Battery pack builders, repair shops and incoming-goods labs need to know the real capacity of lithium cells before they match them into packs. They need a multi-channel battery cell capacity tester: a bench unit that charges and discharges eight cells independently and reports each capacity to a computer over a serial port (DE-9). Further units are linked by network cable (RJ45).

Most cells are round and are changed many times a day by hand. Pouch cells come on the users' existing clip leads, which end in four-pin GX16 plugs, so each channel needs a socket for them. A cell may lean on the metal case while a computer is connected, and this must not short it.

The tester stands on a bench or, with its feet off, in a 19-inch rack. The standard rack ears need four M4 seats a side, at 30 x 103.5 mm. It is a middle-priced product: cost matters, but readings must be trusted.

The maker assembles and calibrates instruments. It buys from ordinary suppliers of castings, mouldings, machined and turned parts, sheet metal, extrusions, circuit boards and catalogue components.

| Target | Value |
|---|---|
| Volume | 3,000 a year |
| Each channel, charge and discharge | at least 2.5 A, cells at 3.0 to 4.5 V |
| Duty | all channels at full current, continuously, in air of 35 °C |
| Round cells | 18650, 21700 (70.5 mm long), 26650; short cells down to 25 mm |
| Force to load a cell | at most 15 N |
| Voltage error | at most 0.2% of range |
| Mains | 110 or 220 V, 50 Hz, at most 250 W |
| Body width | through a 450 mm rack opening |
| Height without feet | three rack units, 133.35 mm |
| Depth over everything | at most 480 mm |
| Mass | at most 13 kg |
| Safety | IEC 61010-1, class I, IP20, earth path at most 0.1 ohm |

The designer's answer:

**What eight channels cost in heat**

I rate each channel at 3 A and 5 V, which leaves margin over the 2.5 A and 4.5 V asked for. A discharging cell at 5 V gives 5 x 3 = 15 W, so eight give 120 W, all of it heat.

Switching converters would waste less while charging, but discharge would still need a 120 W heat sink. I therefore use linear stages: one MOSFET for charge and one for discharge per channel.

The supply voltage follows from the mains limit. Eight channels draw 24 A. At 12 V that is 288 W before losses, over the 250 W allowed. At 7.5 V, channels, relays and control take 26 A, or 195 W, and about 224 W from the mains. This leaves 2.5 V above a 5 V cell for the MOSFET, shunt, relay and leads. Charging a cell at 2.5 V also costs (7.5 - 2.5) x 3 = 15 W, so one sink size serves both directions. Deeply discharged cells must start at less current.

**Where the cells go**

Cells on the lid are out of reach in a rack. Cells lying front to back need about 115 mm for probe, cell and contact; with 385 mm of case behind them that makes 500 mm, over the limit. So the cells stand upright in one row before the front panel, on an axis 24 mm from it.

The pitch is 44 mm, which leaves 18 mm for fingers between two 26 mm cells. A pitch of 48 would lengthen the 388 mm rails to 416 and leave 25.5 mm of the 441.5 mm panel for a switch 25 mm wide, with no margin.

**One rail for every cell length**

Eight separate slides would mean eight settings at each change. Instead, one upper rail carries all eight contacts and is clamped by two M4 screws. Four pairs of nuts lie 18 mm apart, and the rail's slots bridge each step. The rail moves 54 mm down and 1.5 mm up from its normal top setting.

With the probes free, the gap there is 62.9 mm. A 65 mm cell presses its probe 2.1 mm and a 70.5 mm cell 7.6 mm, so 18650 and 21700 cells can share a setting. With three pairs of nuts the gap would stop at about 26 mm, too long for a 25 mm cell; the fourth pair brings it to 8.9 mm.

Eight probes pressed home push the rail up with 8 x 12 = 96 N. At 1.2 N m each screw clamps with roughly 1,500 N. At a friction of 0.15, two screws hold about 450 N.

Both rails are 1.5 mm DC01 steel, laser cut, bent and powder coated. At 3,000 a year that needs no press tool.

**A probe that measures and carries current**

A contact of 10 milliohms drops 30 mV at 3 A, or 0.6% of 5 V, three times the permitted error. Each pole therefore needs a separate sense contact. In the probe, a 1.2 mm sense pin runs inside the current plunger, insulated by an acetal and a PEEK bush.

The steel spring must not carry the current. Its nine coils of 0.6 mm wire are 170 mm long, about 0.12 ohm, and would make 1.1 W at 3 A. A canted-coil ring in the plunger's groove leads the current to the barrel instead.

The plunger travels 9 mm. The main spring rises from about 4 to 10 N; with the sense spring and the ring's friction the total stays near 12 N. Plunger, barrel and sense parts are turned from free-cutting brass and gold plated. A moulded polycarbonate collar keeps each barrel off the painted rail. How many cell changes the plating, contact ring and springs last isn't shown; probes and upper contacts have to be cycled before release.

**Cooling**

Each bank of four channels has one 6063 extrusion, 170 x 100 x 42 mm. Its 17 fins hang down, so the floor closes the air duct. They give 17 x 2 x 35 x 100 mm = 0.12 m² per sink.

Without fans, at about 6 W/m²K, 120 W would raise both sinks by 83 K, to 118 °C in air of 35 °C. With two 80 mm fans, at about 20 W/m²K, a sink is near 0.42 K/W and rises 25 K at 60 W. The 0.3 mm insulating pad adds about 10 K under a MOSFET. With heat spreading in the base I expect cases near 80 °C; my own limit is 100 °C.

A baffle makes the fans draw through the fins. A thermistor on each sink lets the controller pause the bank, and an 85 °C cut-out drops its relays without the controller.

**Keeping mains and cells apart**

A galvanised partition shuts the supply, inlet and mains leads into a bay on the left. The supply sits on a carrier that lifts straight out. Three feed fuses lie just under the cover: 16 A for each bank and 3.15 A for control.

The low-voltage output floats, and the data ports sit behind an isolator, so one cell touching the case with one pole finds no return path even with a computer plugged in. Two at once can find one, as all channels share their minus. The holder's plus wires are fused beside the cell, but that loop bypasses them, so each minus current wire from holder and socket has a 5 A fuse too, spliced into the harness behind the panel and sleeved. The minus sense wires each end in 1 kilohm on the channel board, through which 5 V drives only 5 mA. A cell with both poles on bare metal would short itself past every fuse; the cradle, not in the model yet, must keep cells off the rails. Earth goes from the inlet to a floor stud first, and serrated washers and nuts bond the panels and cover.

**The case**

Chassis, rear panel and cover are 1.2 mm DC01. With 2 mm they would gain about 3 kg and break the mass limit. The chassis is turret punched, as one tool makes all 252 vent slots and others form the tapped collars. The front panel is 1.5 mm, because it carries the rails. Supply, fans, MOSFETs, sockets, switch, inlet, ports and fasteners are bought.

**Order of assembly**

1. Weld studs and strips, coat the sheets, press in nuts and posts.
2. Build the supply on its partition, and each bank on its sink, on the bench. MOSFET legs are soldered after their screws are tight.
3. Fit these to the chassis, then control board, baffle and rear panel.
4. Build both rails. Fit the upper one to the panel first, then the lower one.
5. Mount the panel, connect the harnesses, snap in the switch, test earth and insulation, calibrate.
6. Slide the cover's two tongues under the panel's top flange and screw the cover at the rear.

**Check against the brief**

| Target | Verdict |
|---|---|
| Volume | met: processes suit 3,000 a year; unit cost not costed |
| 2.5 A, 3.0 to 4.5 V | met by rating: 3 A, 2.5 to 5 V |
| Continuous duty at 35 °C | to be tested; cases estimated at 80 °C |
| Round cells | met on the rails alone: a 70.5 mm cell uses 6.1 of 9 mm with the rail fully up; the gap closes to 8.9 mm; short cells still to be tried in a cradle |
| Loading force | met without a cradle: about 12 N at full travel; to be tested with one, which may add 2 N, as the main spring can be 1 N too strong |
| Voltage error | to be tested |
| Mains power | met: 224 W |
| Width | met: 448.5 mm over the cover; rack ears and their screw heads have only 2.5 mm a side, so the ears need countersunk screws |
| Sockets, ports, ear seats | met in number and place: eight four-pin GX16, one DE-9, two RJ45, four M4 seats a side at 30 x 103.5 mm; the pin order of the existing clip leads has to be asked of the buyer |
| Three rack units | missed: 137.4 mm from the screw heads under the floor to the upper rail fully up |
| Depth | met: 431 mm from sockets to serial port |
| Mass | met: 11.5 kg |
| Safety, IP20, earth | safety missed until the cradle for the cells is in; all to be tested |

The height miss has two causes: the floor screws' heads stand 2.4 mm below the case, and the upper rail can stand 2.5 mm above the panel for a 21700 cell. Two testers in a rack therefore need a free unit between them. The floor needs dimples for countersunk screws, and the upper rail must sit 2.5 mm lower over its contacts: 137.4 - 2.4 - 2.5 = 132.5 mm, which leaves 0.85 mm for paint and bending scatter. A lower rail reaching 1 mm below the floor would use that up, so it ends level with the floor. Its socket nuts are tightened with a flat down and end 1 mm higher; a corner would reach 0.5 mm below the floor. Room for dimples and lamps has to be worked out.

Other trade-offs:
- Cells stand free, without a trough, so a knock can tip one out. An insulating cradle must hold each one in; its shape for short cells and for diameters from 18 to 26 mm, the room it leaves for fingers and its share of the 15 N loading force have to be tried out.
- All eight must lie within the probes' 9 mm range.
- One end of the loosened rail can lead the other, so it is lifted with both hands.
- What a channel does when a sense contact opens is still to be tested. Charging on too low a reading can burst the cell, so each channel also reads the voltage across its current leads. Once a second it halts its current for 5 ms, as leads and contacts then lose nothing, and drops its relay if the two voltages differ by more than 50 mV. A 1 megohm resistor across each pair of sense wires pulls the reading to zero when one is open. It sits on the cell's side of the 1 kilohm, as behind it the reading would lose 0.1%, half the permitted error. The halts take 0.5% off the mean current, which stays at 2.985 A. The model below still lacks two remedies: the cradle holds up its release, the rest of the height change its sale for racks.
- Changing the supply needs two screws undone from below.

design.py (build123d, millimetres) builds the pieces and their assembly, and ends with product, the parts list, where each made piece names the folder of its shop programs. Its other words: bodies: what moves as one, the first standing still; joins: how the copies of a body hold; joints: a tree, each at 0 in the pose drawn; after: joints that move first; holds_by: the pair that keeps a setting, or hand, or load; stops: copies that meet at the end of a range; springs: their two ends; order: each copy with the way it comes from, and how far; show: about six seconds of the product at work; comes_out: pulls right out; carries: the load of its use; yearly: how many are made in a year; spec: the ratings, loads, sizes and flows of such a product; drives: what moves each axis; tools: tool points with their payload; harnesses: wires and cables with their ends, holds and runs, cut to length. Part 1 of 3:

FILE: design.py
"""Eight-channel cell capacity tester, 5 V, 3 A."""

import math

from build123d import *

# Places count from the middle of the front panel's lower edge: x to the right, y to the rear, z up.

UP, DOWN, FRONT, REAR, LEFT, RIGHT = (0, 0, 1), (0, 0, -1), (0, -1, 0), (0, 1, 0), (-1, 0, 0), (1, 0, 0)
ON = (Align.CENTER, Align.CENTER, Align.MIN)
UNDER = (Align.CENTER, Align.CENTER, Align.MAX)
SIDES = (-1, 1)

# Sheet metal
SHEET = 1.2  # chassis, cover, rear panel and inner walls
PLATE = 1.5  # front panel and rails
BEND = 1  # inside radius
RAIL_BEND = 1.5
SHEET_R = SHEET + BEND  # outside radii
PLATE_R = PLATE + BEND
RAIL_R = PLATE + RAIL_BEND
SEAM = 0.2
CASE_PLAY = 0.55  # a side, where one folded piece slides into another: 0.14 of powder and 0.3 of bending scatter fit into it
FLANGE = 16  # screwed flanges
FLANGE_HOLE = 10  # from the outside of the bend
STIFFENER = 12  # plain flanges
COLLAR_H = {3: 1.1, 4: 1.3}  # drawn and tapped collars, by thread
CLEAR = {3: 3.4, 4: 4.5}
CLEAR_ACROSS_BEND = 4  # M3
BRIDGE_L, BRIDGE_W, BRIDGE_H = 18, 4, 3  # for cable ties

# Case
CASE_W = 445
CASE_D = 380
CASE_H = 132
PANEL_H = 132.5  # three rack units, IEC 60297
WALL_X = CASE_W / 2 - SHEET  # inside faces
WALL_H = CASE_H - SHEET
REAR_Y = CASE_D - SHEET
CHASSIS_Y = PLATE + SHEET_R  # front edge of floor and sides
VENT_W, VENT_H, VENT_PITCH, VENT_COUNT = 3, 29, 7, 42
VENT_Y = 218
VENT_Z, VENT_ROW_PITCH, VENT_ROWS = 64, 42.5, 3
EAR_Y = (16, 46)  # M4 seats for rack ears
EAR_Z = (12, 115.5)
LIP_H = 48  # the chassis's front lip, the upper rail's lower stop
LIP_L = 356
LIP_WINDOW = (28, 15)  # clears a channel's grommet and plug window
PANEL_FLANGE = 25
PANEL_X = WALL_X - CASE_PLAY  # outside of its side flanges; the side nuts draw the free upper ends of the walls onto them
PANEL_STUD_X, PANEL_STUD_Z = (-105, 159), 37
SIDE_STUD_Y, SIDE_STUD_Z = 16, 98
STUD_HOLE = 6.5  # the panel finds its place between the walls before its nuts are tightened
COVER_Y = PANEL_FLANGE + 1
COVER_LIP = 7.5
COVER_W = CASE_W + 2 * (SHEET + CASE_PLAY)
COVER_SCREW_X = (-180, 0, 180)
COVER_SCREW_Z = WALL_H - FLANGE_HOLE
STRIP_LAP, STRIP_RAMP, STRIP_SLOPE, STRIP_R = 14, 10, 8, 3  # ledge and tongues: a spot-welded lap and a lead-in
LEDGE_L = 280  # under the panel's top flange; the cover's front edge lies on it
LEDGE_Y = COVER_Y - (PANEL_H - PLATE - WALL_H) / math.tan(math.radians(STRIP_SLOPE)) - PLATE_R * math.tan(math.radians(STRIP_SLOPE / 2))
TONGUE_L, TONGUE_X, TONGUE_Y = 36, 186, COVER_Y + 2  # one at each end of the ledge tucks under the flange
REAR_SCREW_Z = (20, 105)
REAR_FLOOR_SCREW_X = (-120, 174)
FOOT_D, FOOT_TIP_D, FOOT_H, FOOT_SEAT = 15, 12.5, 8, 2.2
FOOT_HOLE, FOOT_SINK, FOOT_WASHER = 3.3, 6.8, 8.4
FEET = [(side * 180, y) for side in SIDES for y in (48, 350)]

# Channels
CHANNELS = 8
PITCH = 44
CHANNEL_MID = 27
CHANNEL_X = [CHANNEL_MID + PITCH * (k - (CHANNELS - 1) / 2) for k in range(CHANNELS)]
CELL_Y = -24  # axis of probes and contacts
CELL_L = 65  # 18650 and 26650
SLOT_W = 4
PLUG_WINDOW, PLUG_WINDOW_Z = (14, 12), 13  # at a slot's foot, behind the lower rail: both plugs of a channel pass it
SLOT_Z = (PLUG_WINDOW_Z, 127)  # ends
GROMMET_DX, GROMMET_THROAT = -12, 6.5  # the lower wires' grommet is pushed from the window sideways into its seat

# Scales: the upper rail's lower edge reads the length of the cell that fits
SCALE_SPAN = 355
SCALE_Z, SCALE_STEP, TICK_L = 35, 5, 3
SCALE_L = 70  # ends behind the upper rail
LINE_W, LINE_DEPTH = 0.5, 0.3

# Rails
RAIL_MID = 23
RAIL_L = 364
RAIL_D = 38
TAB_L, TAB_R = 12, 3
RAIL_SCREW_DX = 188.5
RAIL_SCREW_X = [RAIL_MID + side * RAIL_SCREW_DX for side in SIDES]
LOWER_TOP, LOWER_H = 27, 27  # ends level with the floor
LOWER_SCREW_Z = 13
UPPER_TOP, UPPER_H, UPPER_FACE = 133.5, 31, 17
UPPER_END_Y, UPPER_TAB_DROP = -3.6, 0.7  # part the end walls from the tabs in the blank
SETTING_TOP, SETTING_STEP, SETTINGS = 125, 18, 4  # the nuts that the upper rail is screwed to
SETTING_Z = [SETTING_TOP - SETTING_STEP * k for k in range(SETTINGS)]
RAIL_TRAVEL = SETTING_STEP * (SETTINGS - 1)
RAIL_LIFT = 1.5  # further up, so that a 21700 cell takes two thirds of its probe's travel
TAB_SLOT_Z = 117
RAIL_SCREW_L, RAIL_SCREW_TURNS = 6, 9
WINDOW_W, WINDOW_Z = 15, (107, 127.2)  # top

# Channel sockets, GX16 with the flange in front
SOCKET_DX, SOCKET_Z = -17.5, 10.5
SOCKET_THREAD, SOCKET_HOLE, SOCKET_BORE = 16, 16.2, 13.2
SOCKET_FLANGE, SOCKET_FLANGE_T = 19, 1.5
SOCKET_FRONT = SOCKET_FLANGE_T + 7  # a GX16 plug's ring screws on this far
SOCKET_FLOOR = SOCKET_FRONT - 10.5  # and its nose enters this deep
SOCKET_BACK, SOCKET_CUP = 7.5, 4.5
SOCKET_PIN, SOCKET_PIN_CIRCLE, SOCKET_KEY = 1.5, 7.6, 2.2
SOCKET_NUT, SOCKET_NUT_T, SOCKET_WASHER_T = 19, 3, 0.8
SOCKET_NOTCH = (24, 5)  # in the ledge under the rail

# Probes: a current plunger round a sense pin; heights count from the lower rail's top
PROBE_TRAVEL = 9
PROBE_THREAD, PROBE_PITCH = 10, 0.75
COLLAR_FLANGE, COLLAR_FLANGE_T = 16.5, 2.2
COLLAR_D, COLLAR_TOP_D, COLLAR_TOP = 14, 13.2, 8.5
COLLAR_SPIGOT, COLLAR_SPIGOT_L, COLLAR_HOLE = 12.2, 1.3, 12.6
PLUNGER_D, PLUNGER_SHOULDER, PLUNGER_TOP, PLUNGER_TIP_D = 6.5, 14, 20.5, 3.4
PLUNGER_BORE, PLUNGER_BORE_TOP = 4, 16
BARREL_TOP, BARREL_BORE, PISTON_L = 6.5, 7.8, 6
PISTON_Z = BARREL_TOP - PISTON_L
GROOVE_D, GROOVE_W, GROOVE_Z = 5.8, 1.5, PISTON_Z + PISTON_L / 2  # round the piston, for the contact ring
RING_COIL = 1.2  # squeezed by a sixth, it leads the cell's current from plunger to barrel
RING_L = 20.5  # an open length, laid round the groove
BARREL_STOP = PISTON_Z - PROBE_TRAVEL
BARREL_D, BARREL_THREAD_END, BARREL_CHAMFER = 9, -9, 0.3
BARREL_WELL, BARREL_FLOOR, BARREL_END = 7, -19, -20.5
BUSH_BORE, BUSH_L, BUSH_FLANGE, BUSH_FLANGE_T = 2.5, 2.5, 6.7, 1
TIP_BUSH_L, TIP_BUSH_BORE = 2.5, 1.4
SENSE_TIP, SENSE_PROUD = 1.2, 1.5
SENSE_TRAVEL = SENSE_PROUD + 0.5  # the cell always reaches the plunger
SENSE_COLLAR, SENSE_SHANK, SENSE_TAIL, SENSE_TAIL_END = 3, 2.2, 1.5, -5.5
SENSE_COLLAR_Z = (PISTON_Z + BUSH_L + SENSE_TRAVEL, PLUNGER_BORE_TOP - TIP_BUSH_L)  # it runs between the plunger's bushes
SENSE_SHOULDER = BARREL_FLOOR + BUSH_FLANGE_T
SENSE_SOCKET_D, SENSE_SOCKET_TOP, SENSE_FLOOR = 4, -10, -17
SENSE_POST, SENSE_POST_END = 1.6, -23.5
SENSE_NECK, SENSE_NECK_Z = 2.3, (-20.6, -19.1)  # the bush closes in behind the barb
RUNNING, PRESS = 0.06, 0.08  # fits, on diameter
BORE_CHAMFER = 0.2  # chamfer at the mouths of bores
SPRING_SEATS = (BARREL_FLOOR + BUSH_FLANGE_T, PISTON_Z - BUSH_FLANGE_T)
PROBE_SPRING = {"wire": 0.6, "outer": 6.6, "active_coils": 9, "free_length": 24, "fitted_length": SPRING_SEATS[1] - SPRING_SEATS[0]}  # 4 to 10 N
SENSE_SPRING = {"wire": 0.2, "outer": 2.3, "active_coils": 26, "free_length": 23.5, "fitted_length": PISTON_Z - SENSE_FLOOR}  # 0.4 to 1.1 N
PROBE_WASHER, PROBE_WASHER_T = 16, 1
TAG_D, TAG_HOLE, TAG_T = 15, PROBE_THREAD + 0.2, 0.5
TAG_W, TAG_REACH, TAG_LEG, TAG_EYE = 4, 10, 8, 1.8
PROBE_NUT, PROBE_NUT_T = 12, 2
PROBE_WASHER_Z = LOWER_TOP - PLATE - PROBE_WASHER_T
TAG_Z = PROBE_WASHER_Z - PROBE_NUT_T  # between two nuts, so that no plastic bears its contact pressure

# Contact board in the upper rail
BOARD_T, BOARD_HOLE = 1.6, 3.2
STUD_FLANGE_T = 1
HANGER_L, HANGER_DX, HANGER_Y = 12, 11, -21  # standoffs on weld studs
CONTACT_BOARD_TOP = UPPER_TOP - PLATE - STUD_FLANGE_T - HANGER_L
CONTACT_BOARD_Z = CONTACT_BOARD_TOP - BOARD_T
CONTACT_BOARD_L, CONTACT_BOARD_Y = 358, (-33.5, -4.5)
CONTACT_D, CONTACT_H, CONTACT_CHAMFER = 10, 7, 0.8
CONTACT_RECESS, CONTACT_RECESS_H, CONTACT_WELL = 7, BUSH_FLANGE_T + 0.2, 6  # for the bush round its sense pin
SPRING_PIN_D, SPRING_PIN_L, SPRING_PIN_TIP = 2.4, 5.5, 1.5  # senses the cell's plus pole
SPRING_PIN_BORE, SPRING_PIN_LIP, SPRING_PIN_PISTON = 2, 0.3, 2.5
SPRING_PIN_PROUD, SPRING_PIN_TRAVEL = 0.6, 1
SPRING_PIN_TAIL, SPRING_PIN_HOLE = 0.9, 1.1
LED_DX, LED_Z, LED_HOLE = -12, 123, 5.3
LED_D, LED_L, LED_FLANGE, LED_PROUD = 5, 8.6, 5.8, 0.6
LED_Y = -RAIL_D - LED_PROUD + LED_L  # the lamp's back
LED_LEG, LED_LEG_PITCH, LED_LEG_REACH = 0.5, 2.54, 3

# Slot guides
GUIDE_W, GUIDE_T, GUIDE_PLAY, GUIDE_GRIP = 12, 2.6, 0.5, 0.05
GUIDE_RIB = SLOT_W - 0.4
GUIDE_ARM, GUIDE_ARM_T = 15.5, 3.1  # snaps into the contact board
GUIDE_JAW, GUIDE_JAW_T = 11.5, 2.1  # reaches nearly to the barb, so that the guide cannot tip out
GUIDE_LUG, GUIDE_TOP_LUG, GUIDE_ROOT = 2.2, 1.2, 0.5
GUIDE_LUG_W, GUIDE_TOP_LUG_W = 1.5, 3  # narrow, so that one end of the rail may lead by a whole setting step
GUIDE_LUG_L, GUIDE_TOP_LUG_L = 1.7, 2.5  # the top one reaches into the rail's window
GUIDE_STOPS = (LIP_H + RAIL_TRAVEL, SLOT_Z[1] - RAIL_LIFT)  # these meet the chassis's lip and the slot's end
GUIDE_BARB, GUIDE_CATCH_Y, GUIDE_CATCH_L = 0.8, -12, 4
GUIDE_FACE, GUIDE_CATCH = PLATE + GUIDE_PLAY, GUIDE_CATCH_Y - 0.4
GUIDE_EYE, GUIDE_EYE_Z = 3.1, 122.7  # square: four wires of up to 1.55 lie two by two
GUIDE_MOUTH = 1.2  # the wires are pressed in from the side, one by one
DRAFT = 0.6

# Two banks of four channels
BANK_X = [CHANNEL_MID + side * 2 * PITCH for side in SIDES]
SINK_W, SINK_L, SINK_H, SINK_BASE, SINK_LEG = 170, 100, 42, 6, 6
SINK_Y = 200  # front end
SINK_TOP = SHEET + SINK_H
FIN_PITCH, FIN_COUNT, FIN_ROOT, FIN_TIP = PITCH / 5, 17, 2.8, 1.8
SINK_SCREWS = [(side * (SINK_W - SINK_LEG) / 2, SINK_Y + y) for side in SIDES for y in (15, 85)]
SINK_TAP, SINK_DRILL, SINK_MOUTH = 8, 10, 3.3
CHANNEL_BOARD_W, CHANNEL_BOARD_Y = 170, (64, 220)
SPACER_L = 8
PILLAR_L = SINK_H + SPACER_L
CHANNEL_BOARD_Z = SHEET + PILLAR_L
CHANNEL_BOARD_TOP = CHANNEL_BOARD_Z + BOARD_T
PILLARS = [(side * PITCH, 78) for side in SIDES]
SPACERS = [(side * 5.5 * FIN_PITCH, 205) for side in SIDES]
MOSFET_Y = 226
BANK_CHANNEL_X = [x - BANK_X[0] for x in CHANNEL_X[:CHANNELS // 2]]
MOSFETS = [(x + side * FIN_PITCH, MOSFET_Y) for x in BANK_CHANNEL_X for side in SIDES]  # charge, discharge
MOSFET_W, MOSFET_TAB_T, MOSFET_T, MOSFET_HOLE = 10, 1.3, 4.5, 3.7  # TO-220
MOSFET_TOP, MOSFET_BODY, MOSFET_LEG_Y, MOSFET_LEG_PITCH = 2.8, (-12.9, -3.7), -17, 2.54
PAD_W, PAD_L, PAD_T = 13, 19, 0.3
MOSFET_BUSH, MOSFET_BUSH_T = 6, 1.2
MOSFET_SEAT = MOSFET_TAB_T + MOSFET_BUSH_T  # of the washers that keep the pad pressed as it settles
LEAD_OUT = 1.5  # soldered legs stand out of their board
CUTOUT_X, CUTOUT_Y, CUTOUT_PITCH = 3.5 * FIN_PITCH, 254, 24
CUTOUT_CAP, CUTOUT_D, CUTOUT_H, CUTOUT_EAR_T, CUTOUT_TOP, CUTOUT_TAB_X = 17, 15, 11, 0.7, 20, 6
CUTOUT_SCREWS = [(CUTOUT_X, CUTOUT_Y + side * CUTOUT_PITCH / 2) for side in SIDES]
THERMISTOR = (FIN_PITCH / 2, 262)
THERMISTOR_RING, THERMISTOR_HOLE, THERMISTOR_T = 7.2, 3.7, 1
THERMISTOR_D, THERMISTOR_L, THERMISTOR_REACH = 4.5, 7, 12.7

# Partition and supply
PARTITION_X = -151  # its face toward the boards
INNER_H = 129
PARTITION_Y = (10, 377)
PARTITION_SCREW_Y = (22, 345)
PARTITION_WINDOW_Y, PARTITION_SILL, PARTITION_POST_H = (40, 250), 20, 124  # open at the top: the heads of the supply's screws rise through it
CARRIER_X = PARTITION_X - SHEET  # the supply's carrier laps the window
CARRIER_Y = (PANEL_FLANGE + 3, 266)  # it lifts straight out, behind the panel's top flange
CARRIER_SCREW_Y, CARRIER_LAP_SCREW = (55, 225), (258, 112)
SUPPLY_X = CARRIER_X - SHEET  # its base
PARTITION_VENT, PARTITION_VENT_PITCH, PARTITION_VENTS = (345, 46), 34, (6, 2)
TRAY_W, TRAY_Y = 54, (75, 275)  # the foot runs out into a tray, to which the mains leads are tied on the bench
SUPPLY_L, SUPPLY_W, SUPPLY_H, SUPPLY_STEP = 215, 115, 30, 17
SUPPLY_Y, SUPPLY_Z = 137.5, 67
SUPPLY_HOLES = [(x, y) for x in (-75, 75) for y in (-25, 25)]
SUPPLY_TAP = 4.5
TERMINALS, TERMINAL_PITCH, TERMINAL_TOP = 9, 9.5, 19.5  # from below: L, N, earth, three minus, three plus
TERMINAL_X = (SUPPLY_L - SUPPLY_STEP) / 2
TERMINAL_MID = SUPPLY_W / 2 - 3 - TERMINALS * TERMINAL_PITCH / 2
BARRIER_L, BARRIER_T, BARRIER_H = SUPPLY_STEP - 2, 1.2, SUPPLY_H - 5
BARRIER_END = (TERMINALS * TERMINAL_PITCH + BARRIER_T) / 2
BARRIER_BEAD, BARRIER_BEAD_H, TERMINAL_COVER_T = 0.6, 3, 1  # the terminal cover snaps over the beads
FUSE_D, FUSE_L, FUSE_CAP = 6.35, 31.8, 6.4  # IEC 60127, 6.3 x 32
FUSE_POLES, FUSE_PITCH, FUSE_AXIS = 3, 12.7, 11
FUSE_BLOCK_Y, FUSE_BLOCK_Z = 320, 102  # just under the cover
FUSE_BLOCK_L, FUSE_BLOCK_T, FUSE_BLOCK_H = 52, 4, 15
FUSE_CLIP_T, FUSE_CLIP_MOUTH, FUSE_CLIP_GRIP = 0.5, 5, 0.08
FUSE_TAB_X, FUSE_TAB_Z = 22, (7, 16)
DC_GROMMET_Y, DC_GROMMET_Z = 284, 66
SMALL_GROMMET = {"sheet": 1.5, "hole": 8, "bore": 5, "outside": 12, "lip": 1.8}
LARGE_GROMMET = {"sheet": 1.5, "hole": 16, "bore": 12, "outside": 21, "lip": 2}
EARTH_STUD, LUG_T = (-200, 318), 0.8
MAINS_TIE_X, MAINS_TIE_Y = -195, (95, 170, 245)

# Baffle
BAFFLE_Y = SINK_Y + SINK_L  # its rear face
BAFFLE_X = 204  # outside of its wing
BAFFLE_SCREWS = [(side * 5.5 * FIN_PITCH, BAFFLE_Y - FLANGE_HOLE) for side in SIDES]
BAFFLE_TAB_Z = 76  # below the fuse block
RIBBON_Z, RIBBON_SLOT, RIBBON_SLIT, RIBBON_LIP = 92, (36, 13), (26.5, 1.4), 2
BAFFLE_GROMMET_X = 0
BAFFLE_TIE_X = (-125, -40, 50)

# Rear panel
FAN_Z = 72
FAN_S, FAN_T, FAN_P, FAN_HOLE, FAN_FLANGE = 80, 25, 71.5, 4.3, 4
FAN_BORE, FAN_HUB, FAN_BLADES, FAN_ARM, FAN_ARM_W = 76.4, 35, 7, 3, 4.2
FAN_SCREWS = [(x + a * FAN_P / 2, FAN_Z + b * FAN_P / 2) for x in BANK_X for a in SIDES for b in SIDES]
GUARD_WIRE, GUARD_RINGS = 1.6, (8, 14, 20, 26, 32, 38)
INLET_X, INLET_Z = -180, 36  # IEC 60320 C14
INLET_W, INLET_H, INLET_CORE, INLET_T = 50, 36, 31, 3
INLET_CUT, INLET_SCREW_DX, INLET_BEHIND, INLET_TAB_L = (27.5, 32), 20, 24, 8
INLET_PINS = {"L": (-7, 3), "N": (7, 3), "PE": (0, 7)}  # line on the left, seen from outside
CONTROL_BOARD_W, CONTROL_BOARD_Y = 220, (306, 377.5)
CONTROL_BOARD_Z = 8
CONTROL_BOARD_TOP = CONTROL_BOARD_Z + BOARD_T
CONTROL_POSTS = [(CHANNEL_MID + side * x, y) for side in SIDES for x, y in ((65, 316), (46, 356))]
LINK_X = [CHANNEL_MID + dx for dx in (10, 31)]  # RJ45
LINK_W, LINK_L, LINK_H, LINK_PEG_X, LINK_PEG_Y = 15.3, 17.8, 13.5, 5.715, -7.6
SERIAL_X = CHANNEL_MID - 22  # DE-9
SERIAL_W, SERIAL_L, SERIAL_H, SERIAL_POST_X, SERIAL_PEG_Y = 30.8, 12.7, 12.5, 12.5, -9.5
SERIAL_CUT = (32, 10)

# Mains switch
SWITCH_X, SWITCH_Z = -198, 33.5
SWITCH_RIM, SWITCH_RIM_T, SWITCH_CUT = (31, 25), 2.2, (28.5, 22)
SWITCH_DEPTH, SWITCH_TAB_L = 17, 9
SWITCH_TABS = {"L in": (0, -5.5), "N in": (0, 5.5), "L out": (10, -5.5), "N out": (10, 5.5)}
ROCKER_W, ROCKER_R, ROCKER_SPREAD, ROCKER_HOLLOW = 18.5, 12.5, 52, 1.5
ROCKER_PIVOT, ROCKER_TILT = -2, 15

# Sockets on the boards: the middle of their pins, from a channel's axis or a bank's middle
CELL_PLUG = (-10, 74)  # side entry, from the front
CELL_PEG, CELL_PEG_DY = 3, -5.8
RAIL_PLUG = (5, 73)
CONTACT_PLUG = (-25, -16)  # side entry, from the right
FEED_TERMINAL = (-31, 192)  # from the rear
RIBBON_PLUG = (0, 190)
CUTOUT_PLUG = (CUTOUT_X, 192)
THERMISTOR_PLUG = (0, 212.5)  # side entry, from the rear
CONTROL_RIBBON_PLUG = (0, 320)
FAN_PLUG = (0, 342)
CONTROL_FEED_PLUG = (BAFFLE_GROMMET_X, 320)
RIBBON_NETS = ("GND", "SCK", "GND", "MOSI", "GND", "MISO", "GND", "SYNC", "SELECT", "READY", "GND", "A0", "A1", "A2", "GND", "DATA", "CLOCK", "LATCH", "ALIVE", "GND")

# Standard fasteners, by thread
THREAD_PITCH = {3: 0.5, 4: 0.7}
PAN_HEAD = {3: (5.6, 2.4), 4: (8, 3.1)}  # ISO 7045
SUNK_HEAD = (6.72, 1.86)  # ISO 10642 M3
CLINCH_BODY, CLINCH_H, CLINCH_SHANK, CLINCH_SHANK_L = 7.9, 2, 5.4, 0.9  # M4
POST_D = 4.2
STANDOFF_AF = 5.5
WASHER_T, SPRING_WASHER_T, SERRATED_WASHER_T = 0.5, 0.8, 0.4  # M3
FLANGE_NUT_H, LOCK_NUT_H, LOCK_NUT_HEX = 4.6, 5, 3.2  # M4


def rect(x0, x1, y0, y1):
    """A rectangle by its edges, in the open sketch."""
    return Polygon((x0, y0), (x1, y0), (x1, y1), (x0, y1), align=None)


def fold(corner, out, way, leg, length, t=SHEET, r=BEND):
    """A square bend and its flange. corner: the middle of the outside corner; out: along the sheet toward it; way: along the flange."""
    with BuildSketch(Plane(corner, out, Vector(out).cross(Vector(way)))) as section:
        with Locations((-r - t, r + t)):
            Circle(r + t)
            Circle(r, mode=Mode.SUBTRACT)
        Rectangle(r + t, r + t, align=(Align.MAX, Align.MIN), mode=Mode.INTERSECT)
        if leg > r + t:
            rect(-t, 0, r + t, leg)
    extrude(section.sketch, amount=length / 2, both=True)


def pierce(points, way, d, t=SHEET):
    """Round holes from points on one face of a sheet, through it along way."""
    with Locations(*[Plane(point, z_dir=way).location for point in points]):
        Cylinder(d / 2, t, align=ON, mode=Mode.SUBTRACT)


def tapped_collars(points, way, thread):
    """Holes drawn through the sheet along way, from points on its other face, and tapped."""
    with Locations(*[Plane(point, z_dir=way).location for point in points]):
        Cylinder((thread + SHEET) / 2, SHEET + COLLAR_H[thread], align=ON)
        Cylinder(thread / 2, SHEET + COLLAR_H[thread], align=ON, mode=Mode.SUBTRACT)


def tie_bridge(point, along, way):
    """A strap lanced out of the sheet's face at point."""
    crest = [(-BRIDGE_L / 2, 0), (BRIDGE_H - BRIDGE_L / 2, BRIDGE_H), (BRIDGE_L / 2 - BRIDGE_H, BRIDGE_H), (BRIDGE_L / 2, 0)]
    for drop, mode in ((0, Mode.ADD), (SHEET, Mode.SUBTRACT)):
        with BuildSketch(Plane(point, along, Vector(along).cross(Vector(way)))) as hump:
            Polygon(*[(x, y - drop) for x, y in reversed(crest)], align=None)
        extrude(hump.sketch, amount=BRIDGE_W / 2, both=True, mode=mode)


def half_section(*corners):
    """The half section of a round piece, from (diameter, height) corners."""
    with BuildSketch(Plane.XZ) as section:
        Polygon(*[(d / 2, z) for d, z in corners], align=None)
    return section.sketch


def facing(y):
    """The plane at y with x and z as its axes; extrusions run to the front."""
    return Plane.XZ.offset(-y)


# Case


def make_chassis():
    rear = REAR_Y - SHEET_R
    vents = [Pos(VENT_Y, VENT_Z) * place * Wire.make_rect(VENT_W, VENT_H) for place in GridLocations(VENT_PITCH, VENT_ROW_PITCH, VENT_COUNT, VENT_ROWS)]
    ears = [Pos(y, z) * Wire.make_circle(d / 2) for y, d in zip(EAR_Y, (CLEAR[4], 4)) for z in EAR_Z]
    wall = Face(Pos((CHASSIS_Y + rear) / 2, WALL_H / 2) * Wire.make_rect(rear - CHASSIS_Y, WALL_H - 2 * SHEET_R), vents + ears)
    with BuildPart() as chassis:
        with BuildSketch():
            rect(SHEET_R - CASE_W / 2, CASE_W / 2 - SHEET_R, CHASSIS_Y, rear)
        extrude(amount=SHEET)
        fold((CHANNEL_MID, PLATE, 0), FRONT, UP, LIP_H, LIP_L)
        for side in SIDES:
            x, inward = side * CASE_W / 2, (-side, 0, 0)
            fold((x, (CHASSIS_Y + rear) / 2, 0), (side, 0, 0), UP, SHEET_R, rear - CHASSIS_Y)
            fold((x, (CHASSIS_Y + rear) / 2, WALL_H), UP, inward, STIFFENER, rear - CHASSIS_Y)
            fold((x, REAR_Y, WALL_H / 2), REAR, inward, FLANGE, WALL_H - 4 * SHEET_R)
            tapped_collars([(x, EAR_Y[1], z) for z in EAR_Z], inward, 4)
            tapped_collars([(x - side * FLANGE_HOLE, REAR_Y, z) for z in REAR_SCREW_Z], FRONT, 3)
        with BuildSketch(facing(PLATE)):
            with Locations(*[(x + GROMMET_DX / 2, PLUG_WINDOW_Z) for x in CHANNEL_X]):
                RectangleRounded(*LIP_WINDOW, 2)
            with Locations(*[(x, PANEL_STUD_Z) for x in PANEL_STUD_X]):
                Circle(STUD_HOLE / 2)
        extrude(amount=-SHEET, mode=Mode.SUBTRACT)
        pierce([(x, y, 0) for x, y in FLOOR_SCREWS], UP, CLEAR[3])
        pierce([(x, y, 0) for x, y in CONTROL_POSTS], UP, POST_D)
        tapped_collars([(x, y, 0) for x, y in FEET], UP, 3)
        extrude(Sketch([Plane.YZ.offset(x) * wall for x in (-CASE_W / 2, WALL_X)]), amount=SHEET, dir=RIGHT)
    return chassis.part


def make_front_panel():
    flat = PANEL_X - PLATE_R
    ledge, reach = RAIL_L - 2 * (RAIL_R + 1), RAIL_D - 0.5
    with BuildPart() as panel:
        with BuildSketch(facing(PLATE)):
            rect(-flat, flat, 0, PANEL_H - PLATE_R)
            with Locations((RAIL_MID, 0)):
                Rectangle(ledge, 2 * PLATE_R, mode=Mode.SUBTRACT)
                with GridLocations(ledge + PLATE, 0, 2, 1):  # bend reliefs
                    SlotOverall(2 * (PLATE_R + PLATE), PLATE, rotation=90, mode=Mode.SUBTRACT)
            with Locations(*[(x, sum(SLOT_Z) / 2) for x in CHANNEL_X]):
                Rectangle(SLOT_W, SLOT_Z[1] - SLOT_Z[0], mode=Mode.SUBTRACT)
            with Locations(*[(x, PLUG_WINDOW_Z) for x in CHANNEL_X]):
                RectangleRounded(*PLUG_WINDOW, 1, mode=Mode.SUBTRACT)
                with Locations((GROMMET_DX, 0)):
                    Circle(SMALL_GROMMET["hole"] / 2, mode=Mode.SUBTRACT)
                    Rectangle(-GROMMET_DX, GROMMET_THROAT, align=(Align.MIN, Align.CENTER), mode=Mode.SUBTRACT)
            with Locations(*RAIL_NUTS):
                Circle(CLINCH_SHANK / 2, mode=Mode.SUBTRACT)
            with Locations((SWITCH_X, SWITCH_Z)):
                Rectangle(*SWITCH_CUT, rotation=90, mode=Mode.SUBTRACT)
        extrude(amount=PLATE)
        fold((0, 0, PANEL_H), UP, REAR, PANEL_FLANGE, 2 * flat, PLATE)
        with BuildSketch(Plane.XY.offset(PANEL_H)):  # the top flange laps over the chassis's sides; the corners keep their bend relief
            rect(-CASE_W / 2, CASE_W / 2, PLATE_R, PANEL_FLANGE)
        extrude(amount=-PLATE)
        for side in SIDES:
            fold((side * PANEL_X, 0, WALL_H / 2), (side, 0, 0), REAR, PANEL_FLANGE, WALL_H - 2 * (SHEET_R + SEAM), PLATE)
            with BuildSketch(Plane.YZ.offset(side * PANEL_X)):
                with Locations(*[(EAR_Y[0], z) for z in EAR_Z]):
                    Circle(CLINCH_SHANK / 2)
                with Locations((PANEL_FLANGE, SIDE_STUD_Z)):  # slides over the chassis's stud
                    SlotCenterToCenter(2 * (PANEL_FLANGE - SIDE_STUD_Y), STUD_HOLE)
            extrude(amount=-side * PLATE, mode=Mode.SUBTRACT)
        fold((RAIL_MID, PLATE, 0), DOWN, FRONT, reach, ledge, PLATE)  # closes the lower rail from below
        with Locations(*[(x + SOCKET_DX, PLATE - reach, 0) for x in CHANNEL_X]):
            Box(SOCKET_NOTCH[0], 2 * SOCKET_NOTCH[1], PLATE, align=ON, mode=Mode.SUBTRACT)
        with BuildSketch(facing(0)):  # the two height scales
            for side in SIDES:
                x = RAIL_MID + side * SCALE_SPAN / 2
                with Locations((x, SCALE_Z + SCALE_L / 2)):
                    Rectangle(LINE_W, SCALE_L + LINE_W)
                with Locations((x - side * TICK_L / 2, SCALE_Z + SCALE_L / 2)):
                    with GridLocations(0, SCALE_STEP, 1, SCALE_L // SCALE_STEP + 1):
                        Rectangle(TICK_L, LINE_W)
        extrude(amount=-LINE_DEPTH, mode=Mode.SUBTRACT)
    return panel.part


def make_rear_panel():
    between = CASE_W - 2 * (FLANGE + 1)
    with BuildPart() as panel:
        with BuildSketch(facing(CASE_D)):
            rect(-CASE_W / 2, CASE_W / 2, SHEET + SHEET_R, WALL_H - SHEET_R)
            with Locations(*[(x, FAN_Z) for x in BANK_X]):
                Circle(FAN_BORE / 2, mode=Mode.SUBTRACT)
            with Locations(*FAN_SCREWS):
                Circle(CLEAR[4] / 2, mode=Mode.SUBTRACT)
            with Locations(*REAR_SCREWS):
                Circle(CLEAR[3] / 2, mode=Mode.SUBTRACT)
            with Locations((INLET_X, INLET_Z)):
                RectangleRounded(*INLET_CUT, 2, mode=Mode.SUBTRACT)
            with Locations(*[(x, CONTROL_BOARD_TOP + LINK_H / 2) for x in LINK_X]):
                Rectangle(LINK_W + 1, LINK_H + 1, mode=Mode.SUBTRACT)
            with Locations((SERIAL_X, CONTROL_BOARD_TOP + SERIAL_H / 2)):
                SlotOverall(*SERIAL_CUT, mode=Mode.SUBTRACT)
        extrude(amount=SHEET)
        fold((0, CASE_D, SHEET), DOWN, FRONT, FLANGE, between)
        fold((0, CASE_D, WALL_H), UP, FRONT, STIFFENER, between)
        tapped_collars([(x, CASE_D, COVER_SCREW_Z) for x in COVER_SCREW_X], FRONT, 3)
        tapped_collars([(INLET_X + side * INLET_SCREW_DX, CASE_D, INLET_Z) for side in SIDES], FRONT, 3)
        tapped_collars([(x, y, SHEET) for x, y in REAR_FLOOR_SCREWS], UP, 3)
    return panel.part


def make_cover():
    rear = CASE_D - BEND
    with BuildPart() as cover:
        with BuildSketch(Plane.XY.offset(WALL_H)):
            rect(SHEET_R - COVER_W / 2, COVER_W / 2 - SHEET_R, COVER_Y, rear)
        extrude(amount=SHEET)
        for side in SIDES:
            fold((side * COVER_W / 2, (COVER_Y + rear) / 2, CASE_H), (side, 0, 0), DOWN, COVER_LIP, rear - COVER_Y)
        fold((0, CASE_D + SHEET, CASE_H), REAR, DOWN, FLANGE + SHEET, COVER_W - 2 * SHEET_R - 2 * SHEET)
        pierce([(x, CASE_D, COVER_SCREW_Z) for x in COVER_SCREW_X], REAR, CLEAR[3])
    return cover.part


def lead_in_strip(length, t):
    """Its lap lies under z = 0, in front of the origin; behind it the ramp slopes down."""
    bend = Axis((0, 0, -t - BEND), LEFT)
    with BuildPart() as strip:
        with BuildSketch(facing(0)) as section:
            rect(-length / 2, length / 2, -t, 0)
        extrude(amount=STRIP_LAP)
        revolve(section.sketch, bend, STRIP_SLOPE)
        extrude(section.sketch.rotate(bend, STRIP_SLOPE), amount=-STRIP_RAMP)
        corners = strip.edges().filter_by(lambda edge: math.isclose(edge.length, t)).group_by(Axis.Y)
        fillet(corners[0] + corners[-1], STRIP_R)
    return strip.part


def make_cover_ledge():
    return lead_in_strip(LEDGE_L, PLATE)


def make_cover_tongue():
    return lead_in_strip(TONGUE_L, SHEET)


def make_partition():
    middle, length = sum(PARTITION_Y) / 2, PARTITION_Y[1] - PARTITION_Y[0]
    top = (CARRIER_Y[1] + 2, PARTITION_Y[1])
    with BuildPart() as partition:
        with BuildSketch(Plane.YZ.offset(PARTITION_X)):
            rect(*PARTITION_Y, SHEET + SHEET_R, PARTITION_POST_H)
            rect(*top, PARTITION_POST_H, INNER_H - SHEET_R)
            with Locations((PARTITION_WINDOW_Y[0], PARTITION_SILL)):
                Rectangle(PARTITION_WINDOW_Y[1] - PARTITION_WINDOW_Y[0], INNER_H, align=Align.MIN, mode=Mode.SUBTRACT)
            with Locations((DC_GROMMET_Y, DC_GROMMET_Z)):
                Circle(LARGE_GROMMET["hole"] / 2, mode=Mode.SUBTRACT)
            with Locations(PARTITION_VENT):
                with GridLocations(VENT_PITCH, PARTITION_VENT_PITCH, *PARTITION_VENTS):
                    Rectangle(VENT_W, VENT_H, mode=Mode.SUBTRACT)
        extrude(amount=-SHEET)
        fold((PARTITION_X, middle - FLANGE / 2, SHEET), DOWN, LEFT, FLANGE, length - FLANGE)
        with BuildSketch(Plane.XY.offset(SHEET)):
            rect(PARTITION_X - TRAY_W, PARTITION_X - FLANGE, *TRAY_Y)
        extrude(amount=SHEET)
        for y in MAINS_TIE_Y:
            tie_bridge((MAINS_TIE_X, y, 2 * SHEET), REAR, UP)
        fold((PARTITION_X, sum(top) / 2, INNER_H), UP, LEFT, STIFFENER, top[1] - top[0])
        pierce([(x, y, SHEET) for x, y in CARRIER_SCREWS], UP, CLEAR_ACROSS_BEND)
        pierce([(PARTITION_X, *CARRIER_LAP_SCREW)], LEFT, CLEAR_ACROSS_BEND)
        tapped_collars([(x, y, SHEET) for x, y in PARTITION_SCREWS], UP, 3)
        tapped_collars([(PARTITION_X, y, z) for y, z in PARTITION_COLLARS], LEFT, 3)
    return partition.part


def make_supply_carrier():
    """Takes the supply on the bench and stands on the partition's foot; its top flange is the grip."""
    middle, length = sum(CARRIER_Y) / 2, CARRIER_Y[1] - CARRIER_Y[0]
    with BuildPart() as carrier:
        with BuildSketch(Plane.YZ.offset(CARRIER_X)):
            rect(*CARRIER_Y, 2 * SHEET + SHEET_R, INNER_H - SHEET_R)
            with Locations(*SUPPLY_SCREWS):
                Circle(CLEAR[4] / 2, mode=Mode.SUBTRACT)
        extrude(amount=-SHEET)
        fold((CARRIER_X, middle, 2 * SHEET), DOWN, LEFT, FLANGE, length)
        fold((CARRIER_X, middle, INNER_H), UP, LEFT, STIFFENER, length)
        tapped_collars([(x, y, 2 * SHEET) for x, y in CARRIER_SCREWS], UP, 3)
        tapped_collars([(CARRIER_X, *CARRIER_LAP_SCREW)], LEFT, 3)
    return carrier.part


def make_baffle():
    low, front = SINK_TOP + SHEET_R, BAFFLE_Y - SHEET
    left, right = PARTITION_X + SHEET_R, BAFFLE_X - SHEET_R
    with BuildPart() as baffle:
        with BuildSketch(facing(BAFFLE_Y)):
            rect(left, right, low, INNER_H)
            with Locations(*[(x, RIBBON_Z) for x in BANK_X]):
                RectangleRounded(*RIBBON_SLOT, 2, mode=Mode.SUBTRACT)
            with Locations((BAFFLE_GROMMET_X, RIBBON_Z)):
                Circle(LARGE_GROMMET["hole"] / 2, mode=Mode.SUBTRACT)
        extrude(amount=SHEET)
        fold((CHANNEL_MID, BAFFLE_Y, SINK_TOP), DOWN, FRONT, FLANGE, 2 * SINK_W)
        fold((PARTITION_X, front, (low + INNER_H) / 2), LEFT, REAR, FLANGE, INNER_H - low)
        fold((BAFFLE_X, front, (low + INNER_H) / 2), RIGHT, REAR, SHEET_R, INNER_H - low)
        with BuildSketch(Plane.YZ.offset(BAFFLE_X)):  # the wing shuts the fans off from the side vents
            rect(front + SHEET_R, PARTITION_Y[1], SHEET + SHEET_R, INNER_H)
        extrude(amount=-SHEET)
        pierce([(x, y, SINK_TOP) for x, y in both_banks(BAFFLE_SCREWS)], UP, CLEAR[3])
        pierce([(PARTITION_X, BAFFLE_TAB_Y, BAFFLE_TAB_Z)], RIGHT, CLEAR[3])
        for x in BAFFLE_TIE_X:
            tie_bridge((x, front, DC_GROMMET_Z), RIGHT, FRONT)
    return baffle.part


# Cell fixture


def rail_shell(face, height, rear):
    """Top, face and end walls of a rail, about the middle of its top's rear edge; the end walls stop at y = rear."""
    flat = RAIL_L / 2 - RAIL_R
    start = RAIL_R - RAIL_D + SEAM
    with BuildPart() as shell:
        with BuildSketch():
            rect(-flat, flat, RAIL_R - RAIL_D, -RAIL_R)
        extrude(amount=-PLATE)
        fold((0, -RAIL_D, 0), FRONT, DOWN, face, 2 * flat, PLATE, RAIL_BEND)
        for side in SIDES:
            x, outward = side * RAIL_L / 2, (side, 0, 0)
            # the face curls round to the end wall; the corner keeps its bend relief
            fold((x, -RAIL_D, -(face + RAIL_R) / 2), outward, REAR, RAIL_R, face - RAIL_R, PLATE, RAIL_BEND)
            fold((x, (start + rear) / 2, 0), outward, DOWN, RAIL_R, rear - start, PLATE, RAIL_BEND)
            with BuildSketch(Plane.YZ.offset(x)):
                Polygon((start, -RAIL_R), (start, -face), (rear, -height), (rear, -RAIL_R), align=None)
            extrude(amount=-side * PLATE)
    return shell.part


def make_lower_rail():
    shell = rail_shell(LOWER_H, LOWER_H, -PLATE_R)
    with BuildPart() as rail:
        add(shell)
        with BuildSketch():  # the top runs on to the panel
            rect(RAIL_R - RAIL_L / 2, RAIL_L / 2 - RAIL_R, -RAIL_R, 0)
        extrude(amount=-PLATE)
        for side in SIDES:
            fold((side * (RAIL_L / 2 - PLATE), 0, -(LOWER_H + RAIL_R) / 2), REAR, (side, 0, 0), PLATE_R, LOWER_H - RAIL_R, PLATE)
        with BuildSketch(facing(0)) as tabs:
            rect(RAIL_L / 2 + BEND, RAIL_L / 2 + TAB_L, -LOWER_H, 0)
            fillet(tabs.vertices().group_by(Axis.X)[-1], TAB_R)
            mirror(about=Plane.YZ)
        extrude(amount=PLATE)
        pierce([(x - RAIL_MID, CELL_Y, 0) for x in CHANNEL_X], DOWN, COLLAR_HOLE, PLATE)
        pierce([(x - RAIL_MID + SOCKET_DX, -RAIL_D, SOCKET_Z - LOWER_TOP) for x in CHANNEL_X], REAR, SOCKET_HOLE, PLATE)
        pierce([(side * RAIL_SCREW_DX, 0, LOWER_SCREW_Z - LOWER_TOP) for side in SIDES], FRONT, CLEAR[4], PLATE)
    return rail.part


def make_upper_rail():
    shell = rail_shell(UPPER_FACE, UPPER_H, UPPER_END_Y)
    flat = RAIL_L / 2 - RAIL_R
    with BuildPart() as rail:
        add(shell)
        fold((0, 0, 0), REAR, DOWN, RAIL_R, 2 * flat, PLATE, RAIL_BEND)
        with BuildSketch(facing(0)):  # the back wall runs out into the tabs
            with Locations((0, -(UPPER_H + UPPER_TAB_DROP) / 2)):
                RectangleRounded(RAIL_L + 2 * TAB_L, UPPER_H - UPPER_TAB_DROP, TAB_R)
            Rectangle(2 * (flat + PLATE), 2 * RAIL_R, mode=Mode.SUBTRACT)
            with Locations(*[(side * (flat + PLATE / 2), -RAIL_R) for side in SIDES]):  # the bend reliefs end round, as the cells' push passes here
                Circle(PLATE / 2, mode=Mode.SUBTRACT)
            with Locations(*[(x - RAIL_MID, sum(WINDOW_Z) / 2 - UPPER_TOP) for x in CHANNEL_X]):
                Rectangle(WINDOW_W, WINDOW_Z[1] - WINDOW_Z[0], mode=Mode.SUBTRACT)
            with Locations(*[(side * RAIL_SCREW_DX, TAB_SLOT_Z - UPPER_TOP) for side in SIDES]):
                SlotCenterToCenter(SETTING_STEP, CLEAR[4], rotation=90, mode=Mode.SUBTRACT)
        extrude(amount=PLATE)
        pierce([(x - RAIL_MID + LED_DX, -RAIL_D, LED_Z - UPPER_TOP) for x in CHANNEL_X], REAR, LED_HOLE, PLATE)
    return rail.part


def make_probe_collar():
    bore = PLUNGER_D + 0.2
    with BuildPart() as collar:
        revolve(half_section(
            (PROBE_THREAD, -COLLAR_SPIGOT_L), (COLLAR_SPIGOT, -COLLAR_SPIGOT_L), (COLLAR_SPIGOT, 0), (COLLAR_FLANGE, 0),
            (COLLAR_FLANGE - 0.1, COLLAR_FLANGE_T), (COLLAR_D, COLLAR_FLANGE_T), (COLLAR_TOP_D, COLLAR_TOP),
            (bore, COLLAR_TOP), (bore, BARREL_TOP), (PROBE_THREAD, BARREL_TOP)))
        spigot, seat, flange, stop, top = [rims.sort_by(SortBy.RADIUS) for rims in collar.edges().filter_by(GeomType.CIRCLE).group_by(Axis.Z)]
        fillet([flange[0], flange[-1], top[-1]], 0.6)
        fillet(stop[-1], 0.4)
        fillet(seat[0], 0.2)
    return collar.part


def make_probe_barrel():
    with BuildPart() as barrel:
        revolve(half_section(
            (PLUNGER_BORE, BARREL_END), (BARREL_D, BARREL_END), (BARREL_D, BARREL_THREAD_END - 1),
            (PROBE_THREAD, BARREL_THREAD_END), (PROBE_THREAD, BARREL_TOP - 0.5), (BARREL_D, BARREL_TOP),
            (BARREL_BORE, BARREL_TOP), (BARREL_BORE, BARREL_STOP), (BARREL_WELL, BARREL_STOP), (BARREL_WELL, BARREL_FLOOR), (PLUNGER_BORE, BARREL_FLOOR)))
        chamfer(barrel.edges().group_by(Axis.Z)[0].sort_by(SortBy.RADIUS)[-1], BARREL_CHAMFER)
        chamfer(barrel.edges().group_by(Axis.Z)[-1].sort_by(SortBy.RADIUS)[0], BORE_CHAMFER)
    return barrel.part


def make_plunger():
    piston = BARREL_BORE - RUNNING
    with BuildPart() as plunger:
        with BuildSketch(Plane.XZ):
            with BuildLine():
                Polyline((PLUNGER_TIP_D / 2, PLUNGER_TOP), (0, PLUNGER_TOP), (0, PISTON_Z), (piston / 2, PISTON_Z),
                         (piston / 2, BARREL_TOP), (PLUNGER_D / 2, BARREL_TOP), (PLUNGER_D / 2, PLUNGER_SHOULDER))
                SagittaArc((PLUNGER_TIP_D / 2, PLUNGER_TOP), (PLUNGER_D / 2, PLUNGER_SHOULDER), 0.2)
            make_face()
        revolve()
        Cylinder(PLUNGER_BORE / 2, PLUNGER_BORE_TOP, align=ON, mode=Mode.SUBTRACT)
        Cylinder(BUSH_BORE / 2, PLUNGER_TOP, align=ON, mode=Mode.SUBTRACT)
        chamfer(plunger.edges().group_by(Axis.Z)[0], BORE_CHAMFER)
        with BuildSketch(Plane.XZ):
            rect(GROOVE_D / 2, BARREL_BORE / 2, GROOVE_Z - GROOVE_W / 2, GROOVE_Z + GROOVE_W / 2)
        revolve(mode=Mode.SUBTRACT)
    return plunger.part


def make_tip_bush():
    low, seat, nose = PLUNGER_BORE_TOP - TIP_BUSH_L, PLUNGER_BORE + PRESS, BUSH_BORE - RUNNING
    with BuildPart() as bush:
        revolve(half_section(
            (TIP_BUSH_BORE, low), (seat, low), (seat, PLUNGER_BORE_TOP - 0.4), (seat - 0.4, PLUNGER_BORE_TOP),
            (nose, PLUNGER_BORE_TOP), (nose, PLUNGER_TOP - 0.2), (TIP_BUSH_BORE, PLUNGER_TOP - 0.2)))
    return bush.part


def make_probe_bush():
    """One in the plunger's foot, one in the barrel's floor; the spring holds both on their flanges, and carries no current. A third sits in the upper contact."""
    seat = PLUNGER_BORE + PRESS
    with BuildPart() as bush:
        revolve(half_section(
            (BUSH_BORE, -BUSH_L), (seat - 0.4, -BUSH_L), (seat, 0.4 - BUSH_L), (seat, 0),
            (BUSH_FLANGE, 0), (BUSH_FLANGE, BUSH_FLANGE_T), (BUSH_BORE, BUSH_FLANGE_T)))
    return bush.part


def make_sense_pin():
    top = PLUNGER_TOP + SENSE_PROUD
    low, high = SENSE_COLLAR_Z
    with BuildPart() as pin:
        revolve(half_section(
            (0, SENSE_TAIL_END), (SENSE_TAIL - 0.6, SENSE_TAIL_END), (SENSE_TAIL, SENSE_TAIL_END + 0.5), (SENSE_TAIL, PISTON_Z), (SENSE_SHANK, PISTON_Z),
            (SENSE_SHANK, low), (SENSE_COLLAR, low), (SENSE_COLLAR, high), (SENSE_TIP, high), (SENSE_TIP, top - 0.5), (0.4, top), (0, top)))
    return pin.part


def make_sense_socket():
    seat, end = BUSH_BORE + PRESS, BARREL_FLOOR - BUSH_L
    barb, land = SENSE_NECK_Z
    with BuildPart() as socket:
        revolve(half_section(
            (0, SENSE_POST_END), (SENSE_POST, SENSE_POST_END), (SENSE_POST, end), (seat - 0.4, end), (seat, barb - 0.3),
            (seat, barb), (SENSE_NECK, barb), (SENSE_NECK, land), (seat, land), (seat, SENSE_SHOULDER),
            (SENSE_SOCKET_D, SENSE_SHOULDER), (SENSE_SOCKET_D, SENSE_SOCKET_TOP), (BUSH_BORE, SENSE_SOCKET_TOP), (BUSH_BORE, SENSE_FLOOR), (0, SENSE_FLOOR)))
        chamfer(socket.edges().group_by(Axis.Z)[-1].sort_by(SortBy.RADIUS)[0], BORE_CHAMFER)
    return socket.part


def make_ring(bore, outside, height):
    with BuildPart() as ring:
        with BuildSketch():
            Circle(outside / 2)
            Circle(bore / 2, mode=Mode.SUBTRACT)
        extrude(amount=height)
    return ring.part


def make_probe_spring():
    # the tube that its coils fill
    return make_ring(PROBE_SPRING["outer"] - 2 * PROBE_SPRING["wire"], PROBE_SPRING["outer"], PROBE_SPRING["fitted_length"])

def make_sense_spring():
    # the tube that its coils fill
    return make_ring(SENSE_SPRING["outer"] - 2 * SENSE_SPRING["wire"], SENSE_SPRING["outer"], SENSE_SPRING["fitted_length"])


def make_probe_tag():
    with BuildPart() as tag:
        with BuildSketch() as ring:
            Circle(TAG_D / 2)
            rect(0, TAG_REACH - 2 * TAG_T, -TAG_W / 2, TAG_W / 2)
            fillet(ring.vertices().filter_by_position(Axis.X, 0, TAG_D / 2), 0.8)
            Circle(TAG_HOLE / 2, mode=Mode.SUBTRACT)
        extrude(amount=-TAG_T)
        fold((TAG_REACH, 0, 0), RIGHT, DOWN, TAG_LEG, TAG_W, TAG_T, TAG_T)
        fillet(tag.edges().filter_by(Axis.X).group_by(Axis.Z)[0], 1.5)
        pierce([(TAG_REACH, 0, TAG_W / 2 - TAG_LEG)], LEFT, TAG_EYE, TAG_T)
    return tag.part


def make_upper_contact():
    """Carries the current only; a probe bush centres it on the spring pin that senses the voltage."""
    with BuildPart() as contact:
        revolve(half_section(
            (BUSH_BORE, -CONTACT_H), (CONTACT_D, -CONTACT_H), (CONTACT_D, 0), (CONTACT_RECESS, 0), (CONTACT_RECESS, -CONTACT_RECESS_H),
            (PLUNGER_BORE, -CONTACT_RECESS_H), (PLUNGER_BORE, -CONTACT_WELL), (BUSH_BORE, -CONTACT_WELL)))
        chamfer(contact.edges().group_by(Axis.Z)[0].sort_by(SortBy.RADIUS)[-1], CONTACT_CHAMFER)  # the cell's lead-in
    return contact.part


def make_contact_board():
    with BuildPart() as board:
        with BuildSketch():
            with Locations((RAIL_MID, sum(CONTACT_BOARD_Y) / 2)):
                RectangleRounded(CONTACT_BOARD_L, CONTACT_BOARD_Y[1] - CONTACT_BOARD_Y[0], 1)
            with Locations(*[(x, 0) for x in CHANNEL_X]):
                with Locations((HANGER_DX, HANGER_Y)):
                    Circle(BOARD_HOLE / 2, mode=Mode.SUBTRACT)
                with Locations((0, CELL_Y)):
                    Circle(SPRING_PIN_HOLE / 2, mode=Mode.SUBTRACT)
                with Locations(*[(LED_DX + side * LED_LEG_PITCH / 2, LED_Y + LED_LEG_REACH) for side in SIDES]):
                    Circle(0.45, mode=Mode.SUBTRACT)
                with Locations((0, GUIDE_CATCH_Y - GUIDE_CATCH_L / 2)):
                    RectangleRounded(GUIDE_RIB, GUIDE_CATCH_L, 0.5, mode=Mode.SUBTRACT)
        extrude(amount=BOARD_T)
    return board.part


def guide_window():
    """The room between a guide's arm and jaw; it runs on through the plate, for the steel that forms the barb."""
    with BuildPart() as window:
        with BuildSketch(facing(GUIDE_CATCH)):
            with Locations((0, CONTACT_BOARD_Z + BOARD_T / 2)):
                Rectangle(SLOT_W, BOARD_T + 2 * GUIDE_GRIP)
        extrude(amount=GUIDE_CATCH - GUIDE_FACE - GUIDE_T, taper=-DRAFT)
    return window.part
